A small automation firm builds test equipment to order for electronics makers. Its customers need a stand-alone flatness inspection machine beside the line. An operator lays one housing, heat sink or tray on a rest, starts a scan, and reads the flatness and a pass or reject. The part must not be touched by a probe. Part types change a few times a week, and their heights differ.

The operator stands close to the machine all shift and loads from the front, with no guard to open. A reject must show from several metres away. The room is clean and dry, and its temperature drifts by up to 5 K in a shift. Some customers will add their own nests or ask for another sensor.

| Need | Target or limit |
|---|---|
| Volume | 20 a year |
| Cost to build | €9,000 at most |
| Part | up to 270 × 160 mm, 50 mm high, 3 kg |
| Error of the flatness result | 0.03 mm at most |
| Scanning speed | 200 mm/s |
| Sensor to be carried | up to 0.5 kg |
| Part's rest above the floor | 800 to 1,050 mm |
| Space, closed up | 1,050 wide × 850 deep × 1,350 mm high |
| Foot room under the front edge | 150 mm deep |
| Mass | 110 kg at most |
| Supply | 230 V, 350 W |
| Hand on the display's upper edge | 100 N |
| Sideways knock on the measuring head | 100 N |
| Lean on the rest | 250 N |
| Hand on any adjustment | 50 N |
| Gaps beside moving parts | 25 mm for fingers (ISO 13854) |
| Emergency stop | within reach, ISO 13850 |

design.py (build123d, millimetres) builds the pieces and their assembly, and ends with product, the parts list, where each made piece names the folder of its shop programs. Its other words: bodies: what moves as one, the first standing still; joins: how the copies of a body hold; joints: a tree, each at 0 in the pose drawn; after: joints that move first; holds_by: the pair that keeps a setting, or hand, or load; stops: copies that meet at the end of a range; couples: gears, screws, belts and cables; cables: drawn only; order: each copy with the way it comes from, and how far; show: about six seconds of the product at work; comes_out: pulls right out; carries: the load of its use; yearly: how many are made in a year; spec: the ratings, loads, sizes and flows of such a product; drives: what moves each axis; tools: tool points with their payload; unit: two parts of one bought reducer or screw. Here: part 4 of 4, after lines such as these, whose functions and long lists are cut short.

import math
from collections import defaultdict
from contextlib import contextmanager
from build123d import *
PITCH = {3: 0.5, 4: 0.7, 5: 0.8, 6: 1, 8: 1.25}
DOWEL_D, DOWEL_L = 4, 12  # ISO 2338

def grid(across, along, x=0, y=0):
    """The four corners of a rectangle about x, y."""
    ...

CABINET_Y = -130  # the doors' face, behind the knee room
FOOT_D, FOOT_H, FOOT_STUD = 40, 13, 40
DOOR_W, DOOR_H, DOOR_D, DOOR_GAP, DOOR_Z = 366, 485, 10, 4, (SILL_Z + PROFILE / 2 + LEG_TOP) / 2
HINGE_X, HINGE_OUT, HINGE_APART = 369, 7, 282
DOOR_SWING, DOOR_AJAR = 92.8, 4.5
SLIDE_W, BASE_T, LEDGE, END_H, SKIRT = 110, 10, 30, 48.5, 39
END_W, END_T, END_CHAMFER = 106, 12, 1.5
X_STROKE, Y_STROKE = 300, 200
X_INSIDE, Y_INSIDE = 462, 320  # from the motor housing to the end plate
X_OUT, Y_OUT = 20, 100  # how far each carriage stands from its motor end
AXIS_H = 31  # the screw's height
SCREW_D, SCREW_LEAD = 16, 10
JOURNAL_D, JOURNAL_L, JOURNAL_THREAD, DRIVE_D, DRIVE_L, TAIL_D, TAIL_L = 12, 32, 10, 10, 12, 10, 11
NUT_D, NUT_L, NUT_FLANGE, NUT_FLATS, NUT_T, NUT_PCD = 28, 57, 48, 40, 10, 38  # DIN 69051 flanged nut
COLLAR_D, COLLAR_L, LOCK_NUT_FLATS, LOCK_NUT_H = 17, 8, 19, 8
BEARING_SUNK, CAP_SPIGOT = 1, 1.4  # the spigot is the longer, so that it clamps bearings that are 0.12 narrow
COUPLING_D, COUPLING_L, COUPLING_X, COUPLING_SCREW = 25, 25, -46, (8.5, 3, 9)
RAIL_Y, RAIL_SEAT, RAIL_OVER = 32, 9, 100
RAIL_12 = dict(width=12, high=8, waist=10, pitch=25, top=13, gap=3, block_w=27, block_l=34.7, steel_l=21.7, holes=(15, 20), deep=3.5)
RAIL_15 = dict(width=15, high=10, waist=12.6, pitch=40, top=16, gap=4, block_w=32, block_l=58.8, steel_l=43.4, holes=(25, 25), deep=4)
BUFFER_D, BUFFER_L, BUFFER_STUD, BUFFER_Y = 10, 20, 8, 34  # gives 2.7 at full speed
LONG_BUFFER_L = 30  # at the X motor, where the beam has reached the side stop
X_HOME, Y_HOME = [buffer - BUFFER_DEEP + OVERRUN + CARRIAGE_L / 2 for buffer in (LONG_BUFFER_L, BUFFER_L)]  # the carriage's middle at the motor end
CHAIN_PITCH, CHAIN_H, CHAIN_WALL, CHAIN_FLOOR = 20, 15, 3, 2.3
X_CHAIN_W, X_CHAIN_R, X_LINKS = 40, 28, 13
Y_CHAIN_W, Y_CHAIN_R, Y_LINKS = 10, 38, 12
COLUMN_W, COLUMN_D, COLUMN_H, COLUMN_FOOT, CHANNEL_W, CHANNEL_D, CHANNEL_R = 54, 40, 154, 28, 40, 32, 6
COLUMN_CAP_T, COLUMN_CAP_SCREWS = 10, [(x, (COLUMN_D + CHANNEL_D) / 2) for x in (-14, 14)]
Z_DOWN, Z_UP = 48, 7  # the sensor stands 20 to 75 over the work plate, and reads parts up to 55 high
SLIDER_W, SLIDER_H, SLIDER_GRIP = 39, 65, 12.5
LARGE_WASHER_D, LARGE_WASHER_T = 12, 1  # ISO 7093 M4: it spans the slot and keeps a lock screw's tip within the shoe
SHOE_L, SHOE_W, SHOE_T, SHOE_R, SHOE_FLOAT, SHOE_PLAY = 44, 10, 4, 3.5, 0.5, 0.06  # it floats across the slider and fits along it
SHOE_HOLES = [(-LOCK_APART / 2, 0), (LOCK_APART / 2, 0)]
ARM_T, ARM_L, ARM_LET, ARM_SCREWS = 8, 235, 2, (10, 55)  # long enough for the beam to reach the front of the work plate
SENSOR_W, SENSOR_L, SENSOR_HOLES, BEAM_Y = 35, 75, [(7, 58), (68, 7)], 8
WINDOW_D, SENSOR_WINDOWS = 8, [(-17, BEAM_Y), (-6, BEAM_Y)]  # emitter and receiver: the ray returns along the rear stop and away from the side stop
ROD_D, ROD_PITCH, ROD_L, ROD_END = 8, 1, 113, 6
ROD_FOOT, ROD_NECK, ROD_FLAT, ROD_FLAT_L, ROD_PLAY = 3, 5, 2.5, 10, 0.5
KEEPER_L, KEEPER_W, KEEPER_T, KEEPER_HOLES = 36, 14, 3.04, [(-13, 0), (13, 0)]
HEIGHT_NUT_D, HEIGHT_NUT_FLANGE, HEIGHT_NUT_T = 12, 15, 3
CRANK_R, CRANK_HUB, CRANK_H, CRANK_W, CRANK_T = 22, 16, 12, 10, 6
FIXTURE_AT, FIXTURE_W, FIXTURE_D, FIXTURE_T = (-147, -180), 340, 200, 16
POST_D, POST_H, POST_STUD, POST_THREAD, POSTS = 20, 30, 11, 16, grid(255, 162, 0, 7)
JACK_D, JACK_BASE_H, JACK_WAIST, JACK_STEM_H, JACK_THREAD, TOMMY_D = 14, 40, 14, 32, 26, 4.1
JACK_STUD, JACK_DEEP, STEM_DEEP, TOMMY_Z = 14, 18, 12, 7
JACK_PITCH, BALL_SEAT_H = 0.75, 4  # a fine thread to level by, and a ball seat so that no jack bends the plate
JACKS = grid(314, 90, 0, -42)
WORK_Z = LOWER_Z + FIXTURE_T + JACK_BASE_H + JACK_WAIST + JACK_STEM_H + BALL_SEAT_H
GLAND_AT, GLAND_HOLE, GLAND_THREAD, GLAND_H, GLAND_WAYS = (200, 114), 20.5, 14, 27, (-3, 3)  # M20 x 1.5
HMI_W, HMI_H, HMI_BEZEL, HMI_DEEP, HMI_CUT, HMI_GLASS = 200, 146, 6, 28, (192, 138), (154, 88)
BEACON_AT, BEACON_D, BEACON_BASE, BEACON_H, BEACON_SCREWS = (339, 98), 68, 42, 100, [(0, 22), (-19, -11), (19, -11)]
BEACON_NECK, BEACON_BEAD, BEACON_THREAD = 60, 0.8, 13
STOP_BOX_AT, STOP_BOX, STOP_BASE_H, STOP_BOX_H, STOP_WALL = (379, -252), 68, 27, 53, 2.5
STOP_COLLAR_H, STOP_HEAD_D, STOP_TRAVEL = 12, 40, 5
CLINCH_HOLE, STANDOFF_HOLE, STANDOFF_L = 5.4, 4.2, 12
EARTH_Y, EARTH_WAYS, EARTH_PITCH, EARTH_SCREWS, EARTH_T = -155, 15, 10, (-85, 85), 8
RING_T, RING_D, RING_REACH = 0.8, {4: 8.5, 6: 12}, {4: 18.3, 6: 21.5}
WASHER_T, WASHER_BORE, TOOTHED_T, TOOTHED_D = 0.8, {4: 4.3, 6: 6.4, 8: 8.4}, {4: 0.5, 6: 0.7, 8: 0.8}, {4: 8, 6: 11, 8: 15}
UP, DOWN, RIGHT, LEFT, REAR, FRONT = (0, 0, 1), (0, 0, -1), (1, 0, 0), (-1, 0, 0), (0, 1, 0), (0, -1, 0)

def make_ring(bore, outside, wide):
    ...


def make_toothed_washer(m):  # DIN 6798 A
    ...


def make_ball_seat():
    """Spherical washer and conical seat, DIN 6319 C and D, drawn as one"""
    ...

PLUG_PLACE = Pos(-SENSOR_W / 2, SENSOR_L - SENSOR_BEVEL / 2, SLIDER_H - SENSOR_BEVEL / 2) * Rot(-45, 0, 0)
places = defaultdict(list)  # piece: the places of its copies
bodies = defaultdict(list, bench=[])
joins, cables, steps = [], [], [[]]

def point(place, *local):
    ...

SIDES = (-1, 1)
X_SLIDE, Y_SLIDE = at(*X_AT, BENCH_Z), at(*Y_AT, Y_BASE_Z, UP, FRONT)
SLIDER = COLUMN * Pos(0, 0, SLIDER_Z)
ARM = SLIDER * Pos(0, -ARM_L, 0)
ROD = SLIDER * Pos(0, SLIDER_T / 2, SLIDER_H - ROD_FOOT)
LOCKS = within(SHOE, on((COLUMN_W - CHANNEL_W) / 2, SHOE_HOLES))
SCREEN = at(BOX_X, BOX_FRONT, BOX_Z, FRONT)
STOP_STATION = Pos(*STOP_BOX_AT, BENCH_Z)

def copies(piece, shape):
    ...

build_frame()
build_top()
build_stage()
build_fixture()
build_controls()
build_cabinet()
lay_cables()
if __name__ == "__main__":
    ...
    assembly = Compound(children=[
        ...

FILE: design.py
        *copies("Ball seat", make_ball_seat()),  # Ball seat
        *copies("Toothed washer M4", make_toothed_washer(4)),  # Toothed washer M4
        *copies("Toothed washer M6", make_toothed_washer(6)),  # Toothed washer M6
        *copies("Toothed washer M8", make_toothed_washer(8)),  # Toothed washer M8
        *copies("Washer M4", make_ring(WASHER_BORE[4], 9, WASHER_T)),  # Washer M4
        *copies("Large washer M4", make_ring(WASHER_BORE[4], LARGE_WASHER_D, LARGE_WASHER_T)),  # Large washer M4
    ])


# ================================================================ product
def thread(d, start, end, male=False, pitch=None):
    return {"male": male, "d": d, "pitch": pitch or PITCH[d], "from": list(start), "to": list(end)}


def threads_in(d, spots, top, bottom, pitch=None):
    return [thread(d, (x, y, top), (x, y, bottom), pitch=pitch) for x, y in spots]


def stud_thread(d, length, pitch=None):
    return thread(d, (0, 0, -2), (0, 0, -length), True, pitch)


def made(material, finish, *names, **more):
    return {name: {"folder": name.lower().replace(" ", "_"), "material": material, "finish": finish, **more} for name in names}


def bought(what, material, finish, grams, **more):
    return {"bought": what, "material": material, "finish": finish, "grams": grams, **more}


def slide_pieces(axis, stroke, inside):
    rail = f"profile rail and carriage miniature 12, standard, two carriages, {stroke + RAIL_OVER} long, 2.84 kN"
    screw, top = f"ball screw and nut 16 x 10, C7, thread {inside + BEARING_SUNK} long, ends machined, 10.8 kN", inside + BEARING_SUNK
    return {
        f"{axis} rail": bought(rail, "bearing steel", "ground steel", round(0.65 * (stroke + RAIL_OVER))),
        f"{axis} guide block": bought(rail, "bearing steel", "ground steel", 34, threads=threads_in(3, grid(*RAIL_12["holes"]), RAIL_12["top"], RAIL_12["top"] - RAIL_12["deep"])),
        f"{axis} ball screw": bought(screw, "bearing steel", "bright steel", round(1.54 * top), threads=[
            thread(SCREW_D, (0, 0, 0), (0, 0, top), True, SCREW_LEAD), thread(JOURNAL_D, (0, 0, -JOURNAL_L), (0, 0, JOURNAL_THREAD - JOURNAL_L), True, 1)]),
        f"{axis} ball nut": bought(screw, "bearing steel", "grey steel", 241, threads=[thread(SCREW_D, (0, 0, NUT_T - NUT_L), (0, 0, NUT_T), pitch=SCREW_LEAD)]),
    }


ALUMINIUM, SHEET, EXTRUDED, STAINLESS = "aluminium 6061-T6", "aluminium 5052-H32", "aluminium 6063-T6", "stainless steel 303"
BLUE, OFF_WHITE = "#173f94 paint", "#dcdcd6 paint"
SERVO = "servo motor 40 mm flange, 48 V 100 W, 0.32 N m, 3000 rpm, with 17 bit encoder"
LASER = "laser triangulation sensor, range 20 to 45 mm, linear to 0.01 mm, class 2, 24 V 2 W, RS-485"
HMI = "touchscreen panel 7 inch, 24 V 8 W"
BEACON = "warning beacon 70 mm, red LED lamp with buzzer, 24 V 3 W"
STATION = "emergency stop station 68 x 68, low 40 mm head, 2 NC, rear entry"
HINGE = "nylon hinge for profile 30, 54 x 48, steel pin"
ENTRY = "split cable entry with slit seal for nine cables, IP54, for a 50 mm hole"
FIXED_BEARING = "angular contact ball bearing 7001, 12 x 28 x 8, sealed, matched for light preload"
STANDARDS = {"Cap screw": "ISO4762", "Button screw": "ISO7380", "Flat screw": "ISO10642", "Set screw": "ISO4026"}
BRIGHT_SCREWS = ("Button screw", "Cap screw M4x12", "Cap screw M4x25", "Cap screw M5x16", "Cap screw M5x20", "Cap screw M5x25")  # A2-70; the black cap screws are of class 12.9
THRUST = 0.32 * 2 * math.pi * 0.9 / (SCREW_LEAD / 1000)  # N, from the motor's rated torque
SHUT, OPEN = -DOOR_AJAR, DOOR_SWING - DOOR_AJAR
UNLOCKED = {"lower lock": 180, "upper lock": 180}

product = {
    "name": "Flatness inspection machine",
    "yearly": 20,
    "pieces": {
        **made(EXTRUDED, "aluminium", "Leg", "Top side rail", "Cross rail", "Door head rail", "Knee rail", "Cabinet rail", "Screen post"),
        **made(ALUMINIUM, "aluminium", "Bench top", "X base", "Y base", "Motor housing", "Bearing cap", "Carriage",
               "Column plate", "Column", "Column cap", "Slider", "Arm", "Crank grip", "Post foot", "Lid pillar"),
        **made(SHEET, "aluminium", "X cover", "Y cover", "Screen bracket", "Backplate"),
        **made(SHEET, OFF_WHITE, "Screen box", "Screen lid"),
        **made("steel DC01", BLUE, "Door", "Side panel", "Rear panel", "Floor panel"),
        **made("stainless steel 304", "stainless steel", "Flag"),
        **made(STAINLESS, "stainless steel", "Bearing collar"),
        **made("acetal (POM)", "#e6e3c8 plastic", "Rear stop", "Side stop", "Front stop"),
        **made("acetal (POM)", "black plastic", "Cable clamp"),
        **made("steel C45", "nickel", "Work plate"),
        **made("brass C260", "nickel", "Keeper"),
        **made("FR4", "green plastic", "Interface board"),
        **made(ALUMINIUM, "aluminium", "Lower plate", threads=threads_in(8, JACKS, FIXTURE_T, 0) + threads_in(6, POSTS, 0, POST_STUD + 1)),
        **made(STAINLESS, "stainless steel", "Lock shoe", threads=threads_in(4, SHOE_HOLES, 0, -SHOE_T)),
        **made(STAINLESS, "stainless steel", "Fixture post", threads=[stud_thread(6, POST_STUD)]),
        **made(STAINLESS, "stainless steel", "Jack base", threads=[stud_thread(8, JACK_STUD), *threads_in(8, [(0, 0)], JACK_BASE_H, JACK_BASE_H - JACK_DEEP, JACK_PITCH)]),
        **made(STAINLESS, "stainless steel", "Jack stem", threads=[stud_thread(8, JACK_THREAD, JACK_PITCH)]),
        **made("alloy steel 42CrMo4", "grey steel", "Height screw", threads=[thread(ROD_D, (0, 0, ROD_FOOT + KEEPER_T + ROD_PLAY), (0, 0, ROD_L - CRANK_H), True, ROD_PITCH)]),
        **made("phosphor bronze", "bronze", "Height nut", threads=[thread(ROD_D, (0, 0, -COLUMN_CAP_T), (0, 0, HEIGHT_NUT_T), pitch=ROD_PITCH)]),
        **made(ALUMINIUM, "aluminium", "Crank", threads=threads_in(4, [(0, -CRANK_R)], CRANK_H, CRANK_H - CRANK_T)),
        **made(ALUMINIUM, "aluminium", "End plate", threads=[thread(4, *[(s * END_T / 2, BUFFER_Y, AXIS_H - BASE_T) for s in SIDES])]),
        **made(ALUMINIUM, "aluminium", "Buffer post", threads=[stud_thread(4, END_T - 2)]),

        **slide_pieces("X", X_STROKE, X_INSIDE),
        **slide_pieces("Y", Y_STROKE, Y_INSIDE),
        "Z rail": bought("profile rail and carriage miniature 15, long, 120 long, 6.37 kN", "bearing steel", "ground steel", 127),
        "Z guide block": bought("profile rail and carriage miniature 15, long, 120 long, 6.37 kN", "bearing steel", "ground steel", 92,
                                threads=threads_in(3, grid(*RAIL_15["holes"]), RAIL_15["top"], RAIL_15["top"] - RAIL_15["deep"])),
        "Servo stator": bought(SERVO, "laminated steel", "black paint", 330),
        "Servo encoder": bought(SERVO, "pbt", "black plastic", 50),
        "Servo rotor": bought(SERVO, "steel", "ground steel", 75),
        "Coupling": bought("clamping beam coupling 25 x 25, bores 8 and 10, 2 N m", "aluminium", "aluminium", 26, threads=[
            thread(3, (COUPLING_SCREW[0], -0.5, s * COUPLING_SCREW[2]), (COUPLING_SCREW[0], -9, s * COUPLING_SCREW[2])) for s in SIDES]),
        "Fixed bearing outer ring": bought(FIXED_BEARING, "bearing steel", "ground steel", 15),
        "Fixed bearing inner ring": bought(FIXED_BEARING, "bearing steel", "ground steel", 7),
        "Floating bearing outer ring": {"bought": "BEARING 6000"},
        "Floating bearing inner ring": {"bought": "BEARING 6000"},
        "Bearing nut": bought("bearing lock nut M12 x 1, 19 across flats, 8 high, with locking screw and brass pad", "steel", "blackened steel", 12,
                              threads=[thread(JOURNAL_D, (0, 0, 0), (0, 0, LOCK_NUT_H), pitch=1)]),
        "Circlip": bought("shaft circlip DIN 471 10 x 1, groove 9.6 x 1.1", "spring steel", "blackened steel", 0.4),
        **{name: bought(f"polyurethane buffer 10 x {length}, 90 Shore A, on a steel stud M4 x 8", "polyurethane rubber", "black rubber", grams, threads=[thread(4, (0, 0, 0), (0, 0, -BUFFER_STUD), True)])
           for name, length, grams in (("Buffer", BUFFER_L, 3.2), ("Long buffer", LONG_BUFFER_L, 4.1))},
        **{f"{axis} chain end": bought(f"energy chain, inside 10 x {wide}, bend radius {radius}, {links} links of {CHAIN_PITCH} that open, with two end brackets", "PA6-GF30", "black plastic", grams)
           for axis, wide, radius, links, grams in (("X", X_CHAIN_W, X_CHAIN_R, X_LINKS, 7), ("Y", Y_CHAIN_W, Y_CHAIN_R, Y_LINKS, 4))},
        "Light barrier": bought("slotted light barrier sensor, 5 mm slot, NPN, 24 V 0.4 W, with 3-core lead", "pbt", "black plastic", 3),
        "Laser sensor": bought(LASER, "aluminium", "#25272a paint", 280, threads=[thread(12, point(PLUG_PLACE, 0, 0, 0), point(PLUG_PLACE, 0, 0, -8), pitch=1)]),
        "Sensor window": bought(LASER, "glass", "#7a1010 plastic", 0.13),
        "Sensor plug": bought("M12 sensor plug, 5 pins, A-coded, shielded", "nickel-plated brass", "nickel", 22, threads=[thread(12, (0, 0, 0), (0, 0, -8), True, 1)]),
        "Cable clip": bought("nylon P-clip 6 mm, 10 wide, M4, black", "pa6", "black plastic", 0.65, flexible=True),
        "Lead clip": bought("nylon P-clip 3 mm, 10 wide, M4, black", "pa6", "black plastic", 0.5, flexible=True),

        "Touchscreen": bought(HMI, "abs", "#1e2224 plastic", 480),
        "Display": bought(HMI, "glass", "#8fe6cf plastic", 70),
        "Status lamp": bought(HMI, "pc", "#d8c850 plastic", 0.1),
        "Screen clamp": bought("panel mounting clip M4 for touchscreen", "pa6", "black plastic", 1.2, threads=threads_in(4, [(0, 0)], 6, 0)),
        "Cable gland": bought("cable gland M20 x 1.5, long thread, seal for two 5 mm cables, nylon", "pa6", "light grey plastic", 14, threads=[thread(20, (0, 0, 0), (0, 0, -GLAND_THREAD), True, 1.5)]),
        "Gland nut": bought("nylon lock nut M20 x 1.5, 26 across flats, 6 high", "pa6", "light grey plastic", 2, threads=[thread(20, (0, 0, 0), (0, 0, 6), pitch=1.5)]),
        "Beacon base": bought(BEACON, "abs", "#dedbc6 plastic", 110, threads=threads_in(4, BEACON_SCREWS, 0, BEACON_THREAD)),
        "Beacon dome": bought(BEACON, "pc", "#8e0c18 plastic", 38),
        "Stop box base": bought(STATION, "abs", "#4c4f54 plastic", 40),
        "Stop box lid": bought(STATION, "abs", "#f0b000 plastic", 40),
        "Stop switch": bought(STATION, "pa6", "black plastic", 45),
        "Stop head": bought(STATION, "pa6", "#dc2c38 plastic", 14),

        "Corner bracket": bought("die-cast corner bracket for profile 30, 35 x 35 x 28", "die-cast aluminium", "aluminium", 28),
        "Levelling foot": bought("levelling foot M8 x 40, fixed nylon base 40, 120 kg", "zinc steel", "dark grey plastic", 23, threads=[thread(8, (0, 0, FOOT_H), (0, 0, FOOT_H + FOOT_STUD), True)]),
        "Hinge frame leaf": bought(HINGE, "PA6-GF30", "black plastic", 19),
        "Hinge door leaf": bought(HINGE, "PA6-GF30", "black plastic", 11),
        "Handle": bought("bridge handle, 90 between counterbores for M6", "PA6-GF30", "black plastic", 50),
        "Magnetic catch": bought("magnetic catch for profile 30, 4 kg", "ferrite magnet in pa6", "black plastic", 24),
        "Entry frame": bought(ENTRY, "PA6-GF30", "black plastic", 33),
        "Entry seal": bought(ENTRY, "EPDM rubber", "black rubber", 26),
        "Motor grommet": bought("slit sealing grommet for a 20 mm hole and two 6 mm cables, IP54", "EPDM rubber", "black rubber", 6),
        "Screen grommet": bought("slit sealing grommet for a 20 mm hole and two 5 mm cables, IP54", "EPDM rubber", "light grey plastic", 6),
        "Rail bush": bought("snap-in cable bush for a 7 mm hole", "pa6", "black plastic", 0.5),
        "End cap": bought("screw-on end cap for profile 30 x 30", "PA6-GF30", "black plastic", 2.4),

        "DIN rail": bought("DIN rail EN 60715 35 x 7.5, 380 long", "mild steel", "zinc steel", 135),
        "PLC": bought("PLC, 16 inputs for NPN signals, 12 sourcing (PNP) outputs, two pulse axes, two serial ports, 24 V 10 W, DIN rail", "PC-ABS V0", "#3a3d42 plastic", 400),
        "Safety relay": bought("safety relay, two channels, monitored reset, 24 V 2 W, DIN rail", "PC-ABS V0", "yellow plastic", 180),
        "Contactor": bought("contactor 20 A at 48 V DC, coil 24 V 3 W, mirror contact, DIN rail", "PA6 V0", "light grey plastic", 350),
        "Terminal block": bought("terminal block set, 6 ways, 2.5 mm2, 24 A, DIN rail", "PA6 V0", "grey plastic", 50),
        "Control supply": bought("power supply 230 V to 24 V 75 W, 3.2 A, IP20, DIN rail", "aluminium", "aluminium", 510),
        "Drive supply": bought("power supply 230 V to 48 V 240 W, 5 A, 150 % peak, IP20, DIN rail", "aluminium", "aluminium", 1000),
        "Breaker": bought("circuit breaker C6, 2 poles, 230 V 6 A, DIN rail", "PA6 V0", "white plastic", 220),
        "Servo drive": bought("servo driver 48 V, 5 A, 15 A peak, pulse and direction", "aluminium", "black paint", 280),
        "Mains filter": bought("mains filter 250 V 6 A, shrouded terminals", "tinned steel", "zinc steel", 120),
        "Duct": bought("slotted wiring duct 40 x 60, 700 long", "pvc", "grey plastic", 170),
        "Duct lid": bought("wiring duct lid 40, 700 long", "pvc", "grey plastic", 70),
        "Earth bar": bought(f"earth terminal bar, {EARTH_WAYS} ways", "brass", "brass", 125),
        **{f"Ring terminal M{m}": bought(f"insulated ring lug for an M{m} earth stud, 2.5 mm2", "copper, tinned", "tin", 0.9) for m in RING_D},
        "Earth stud": bought("weld stud M4 x 10, ISO 13918 PT, steel 4.8, copper plated", "mild steel S235", "copper plated steel", 0.9, threads=[thread(4, (0, 0, 1.5), (0, 0, 10), True)]),
        "Standoff": {"bought": f"STANDOFF M3x{STANDOFF_L}"},
        "Clinch nut": {"bought": "CLINCH M4"},
        "Mains inlet": bought("IEC appliance inlet with switch and fuse T4A, C14, 10 A, screwed, shrouded tabs", "pa6", "black plastic", 30),
        "Fan": bought("axial fan 80 x 80 x 25, 24 V 2.4 W", "pbt, glass-filled", "black plastic", 74),
        "Fan filter": bought("filter grille 80 with mat", "abs", "black plastic", 22),

        **{name: {"bought": f"{STANDARDS[kind]} {size}", "finish": "stainless steel" if name.startswith(BRIGHT_SCREWS) else "blackened steel"}
           for name in places for kind, _, size in [name.rpartition(" ")] if kind in STANDARDS},
        **{f"Hammer nut M{m}": bought(f"spring-loaded hammer nut for profile 30, slot 8, M{m}, steel", "mild steel", "zinc steel", 3.2, threads=threads_in(m, [(0, 0)], 1.6, -4.2)) for m in (4, 5, 6)},
        **{f"Nut M{m}": {"bought": f"ISO4032 M{m}"} for m in (3, 4)},
        **{f"Lock nut M{m}": {"bought": f"ISO10511 M{m}"} for m in (4, 5, 6)},
        "Thin nut M8": {"bought": "ISO4035 M8"},
        "Jack nut": {"bought": f"ISO4035 M8x{JACK_PITCH}"},
        "Ball seat": bought("spherical washer with conical seat, DIN 6319 C and D, 6.4", "steel", "stainless steel", 2.2),
        "Lock screw": {"bought": "ISO4762 M4x12", "finish": "blackened steel"},
        "Washer M4": {"bought": "ISO7089 M4"},
        "Large washer M4": bought("large or penny washer ISO7093 M4, 12 x 1, zinc steel", "mild steel", "zinc steel", 0.77),
        **{f"Toothed washer M{m}": bought(f"toothed lock washer DIN 6798 A, M{m}", "spring steel", "zinc steel", grams) for m, grams in ((4, 0.14), (6, 0.35), (8, 0.75))},
        "Dowel": {"bought": f"ISO2338 {DOWEL_D}x{DOWEL_L}"},
    },
    "bodies": bodies,
    "joins": joins,
    "joints": [
        {"name": "x", "type": "slide", "on": "bench", "moves": "x carriage", "at": point(X_SLIDE, X_HOME + X_OUT, 0, AXIS_H), "axis": RIGHT, "range": [-X_OUT, X_STROKE - X_OUT]},
        {"name": "y", "type": "slide", "on": "x carriage", "moves": "y carriage", "at": point(Y_SLIDE, Y_HOME + Y_OUT, 0, AXIS_H), "axis": REAR, "range": [Y_OUT - Y_STROKE, Y_OUT]},
        {"name": "x screw", "type": "hinge", "on": "bench", "moves": "x screw", "at": point(X_SLIDE, 0, 0, AXIS_H), "axis": RIGHT},
        {"name": "y screw", "type": "hinge", "on": "x carriage", "moves": "y screw", "at": point(Y_SLIDE, 0, 0, AXIS_H), "axis": REAR},
        {"name": "z", "type": "slide", "on": "y carriage", "moves": "head", "at": point(SLIDER, 0, CHANNEL_D, SLIDER_H / 2), "axis": UP, "range": [-Z_DOWN, Z_UP], "after": UNLOCKED},
        {"name": "crank", "type": "hinge", "on": "head", "moves": "height screw", "at": point(ROD, 0, 0, ROD_FOOT), "axis": UP,
         "range": [-360 * Z_DOWN / ROD_PITCH, 360 * Z_UP / ROD_PITCH], "after": UNLOCKED},
        *[{"name": name, "type": "screw", "on": "head", "moves": name, "at": point(lock, 0, 0, 0), "axis": RIGHT, "pitch": PITCH[4], "range": [0, 7 * 360], "comes_out": True}
          for name, lock in zip(UNLOCKED, LOCKS)],
        *[{"name": name, "type": "hinge", "on": "bench", "moves": name, "at": [s * HINGE_X, CABINET_Y - HINGE_OUT, DOOR_Z], "axis": [0, 0, s], "range": [SHUT, OPEN]}
          for s, name in zip(SIDES, ("left door", "right door"))],
        {"name": "stop button", "type": "slide", "on": "bench", "moves": "stop button", "at": point(STOP_STATION, 0, 0, STOP_BOX_H), "axis": DOWN, "range": [0, STOP_TRAVEL],
         "holds_by": ["Stop head-1", "Stop switch-1"]},
    ],
    "couples": [
        {"follows": "x screw", "drive": "x", "ratio": -360 / SCREW_LEAD, "between": ["X ball screw-1", "X ball nut-1"], "unit": True},
        {"follows": "y screw", "drive": "y", "ratio": -360 / SCREW_LEAD, "between": ["Y ball screw-1", "Y ball nut-1"], "unit": True},
        {"follows": "z", "drive": "crank", "ratio": ROD_PITCH / 360, "between": ["Height nut-1", "Height screw-1"]},
    ],
    "stops": [  # X and Y end where the controller halts them, short of their buffers
        {"joint": "z", "at": -Z_DOWN, "between": ["Slider-1", "Column-1"]},
        {"joint": "z", "at": Z_UP, "between": [f"Cap screw M3x8-{len(places['Cap screw M3x8'])}", "Column cap-1"]},  # a screw of the keeper
        {"joint": "left door", "at": SHUT, "between": ["Door-1", "Magnetic catch-1"]}, {"joint": "left door", "at": OPEN, "between": ["Door-1", "Leg-5"]},
        {"joint": "right door", "at": SHUT, "between": ["Door-2", "Magnetic catch-2"]}, {"joint": "right door", "at": OPEN, "between": ["Door-2", "Leg-6"]},
    ],
    # The stage is open: over both strokes, the Y slide and the column keep 25 from the work plate and the screen box (ISO 13854, fingers).
    "drives": [{"joint": axis, "by": [f"Servo stator-{k}", f"Servo rotor-{k}"], "rated": round(THRUST, -1), "peak": round(THRUST, -1), "speed": 200, "brake": False}
               for k, axis in ((1, "x"), (2, "y"))],
    # The slides' path is the datum. Its bow, twist and sag are mapped: a granite flat is scanned on the warm machine at each shift's start,
    # and the PLC takes that map off every reading before it fits the plane.
    "tools": [{"on": "Laser sensor-1", "at": point(ARM, *SENSOR_WINDOWS[0], 0), "payload_kg": 0.5}],
    # Rails
    #   230 V, 6 A: inlet with switch and fuse -> filter -> breaker -> both supplies (black, two cores).
    #   Earth: inlet -> earth bar -> a green lead each to the filter, both supplies, both drives, the frame, the top, the panels and the doors.
    #   48 V, 5 A (7.5 A peak): drive supply -> contactor -> terminal block -> both servo drives (red, two cores of 1.5 mm2).
    #   24 V, 3.2 A: control supply -> interface board, whose three self-resetting fuses feed the PLC and screen, the sensors, fan and beacon, and the safety relay (blue, two cores).
    #   The board's inlet is a JST VH (10 A) and the beacon's socket a JST PH; the others are JST XH, with one pin-out for each pin count.
    # Loads
    #   X and Y motor, 2.9 A: each from its drive, which is set to limit it to its rated torque, by a black four-core cable of 0.75 mm2; each encoder by a second one. Y runs in the X chain.
    #   Every cable that moves is of drag-chain grade, for bends of four diameters; the chains allow no bend under 4.6.
    #   Six light barriers: grey three-core leads -> interface board -> PLC inputs. PLC pulse outputs -> drives (grey).
    #   Laser sensor, 0.1 A: black cable over the column, through both chains -> interface board -> PLC RS-485.
    #   Touchscreen, 0.35 A: two white cables, supply from the board and data from the PLC. Beacon, 0.13 A: the board's transistor, from a sourcing PLC output. Fan, 0.1 A: the board.
    #   Stop button: two closed contacts (yellow, four cores) -> safety relay -> contactor coil, which cuts the 48 V; the relay reports to the PLC and is reset from the screen.
    "cables": cables,
    "order": steps[0],
    "show": [
        {"move": UNLOCKED, "seconds": 0.2}, {"move": {"crank": -28 * 360}, "seconds": 1}, {"move": dict.fromkeys(UNLOCKED, 0), "seconds": 0.2},
        {"move": {"x": -15, "y": 75}, "seconds": 0.4}, {"move": {"x": 275}, "seconds": 1.45}, {"move": {"y": -10}, "seconds": 0.45}, {"move": {"x": -15}, "seconds": 1.45},
        {"move": {"y": -95}, "seconds": 0.45}, {"move": {"x": 275}, "seconds": 1.45}, {"move": {"x": 0, "y": 0}, "seconds": 1.4},
    ],
    "carries": [{"on": ["Work plate-1"], "newtons": 30}],
    "spec": {
        "grams": 80000,
        "volts": 230, "watts": 350,
        "work": [{"drive": "crank", "by": "finger", "out": "z", "travel": Z_DOWN + Z_UP, "newtons": 10}],
        "loads": [  # a hand on the screen, a knock on the arm, a lean on the work plate, fingers on the crank
            {"on": "Touchscreen-1", "newtons": 100, "way": REAR, "at": point(SCREEN, 0, HMI_H / 2 - 10, HMI_BEZEL)},
            {"on": "Arm-1", "newtons": 100, "way": LEFT, "at": point(ARM, ARM_T, BEAM_Y, SLIDER_H / 2)},
            {"on": "Work plate-1", "newtons": 250, "way": DOWN, "at": (*FIXTURE_AT, WORK_Z + FIXTURE_T)},
            {"joint": "crank", "newtons": 50},
        ],
    },
}
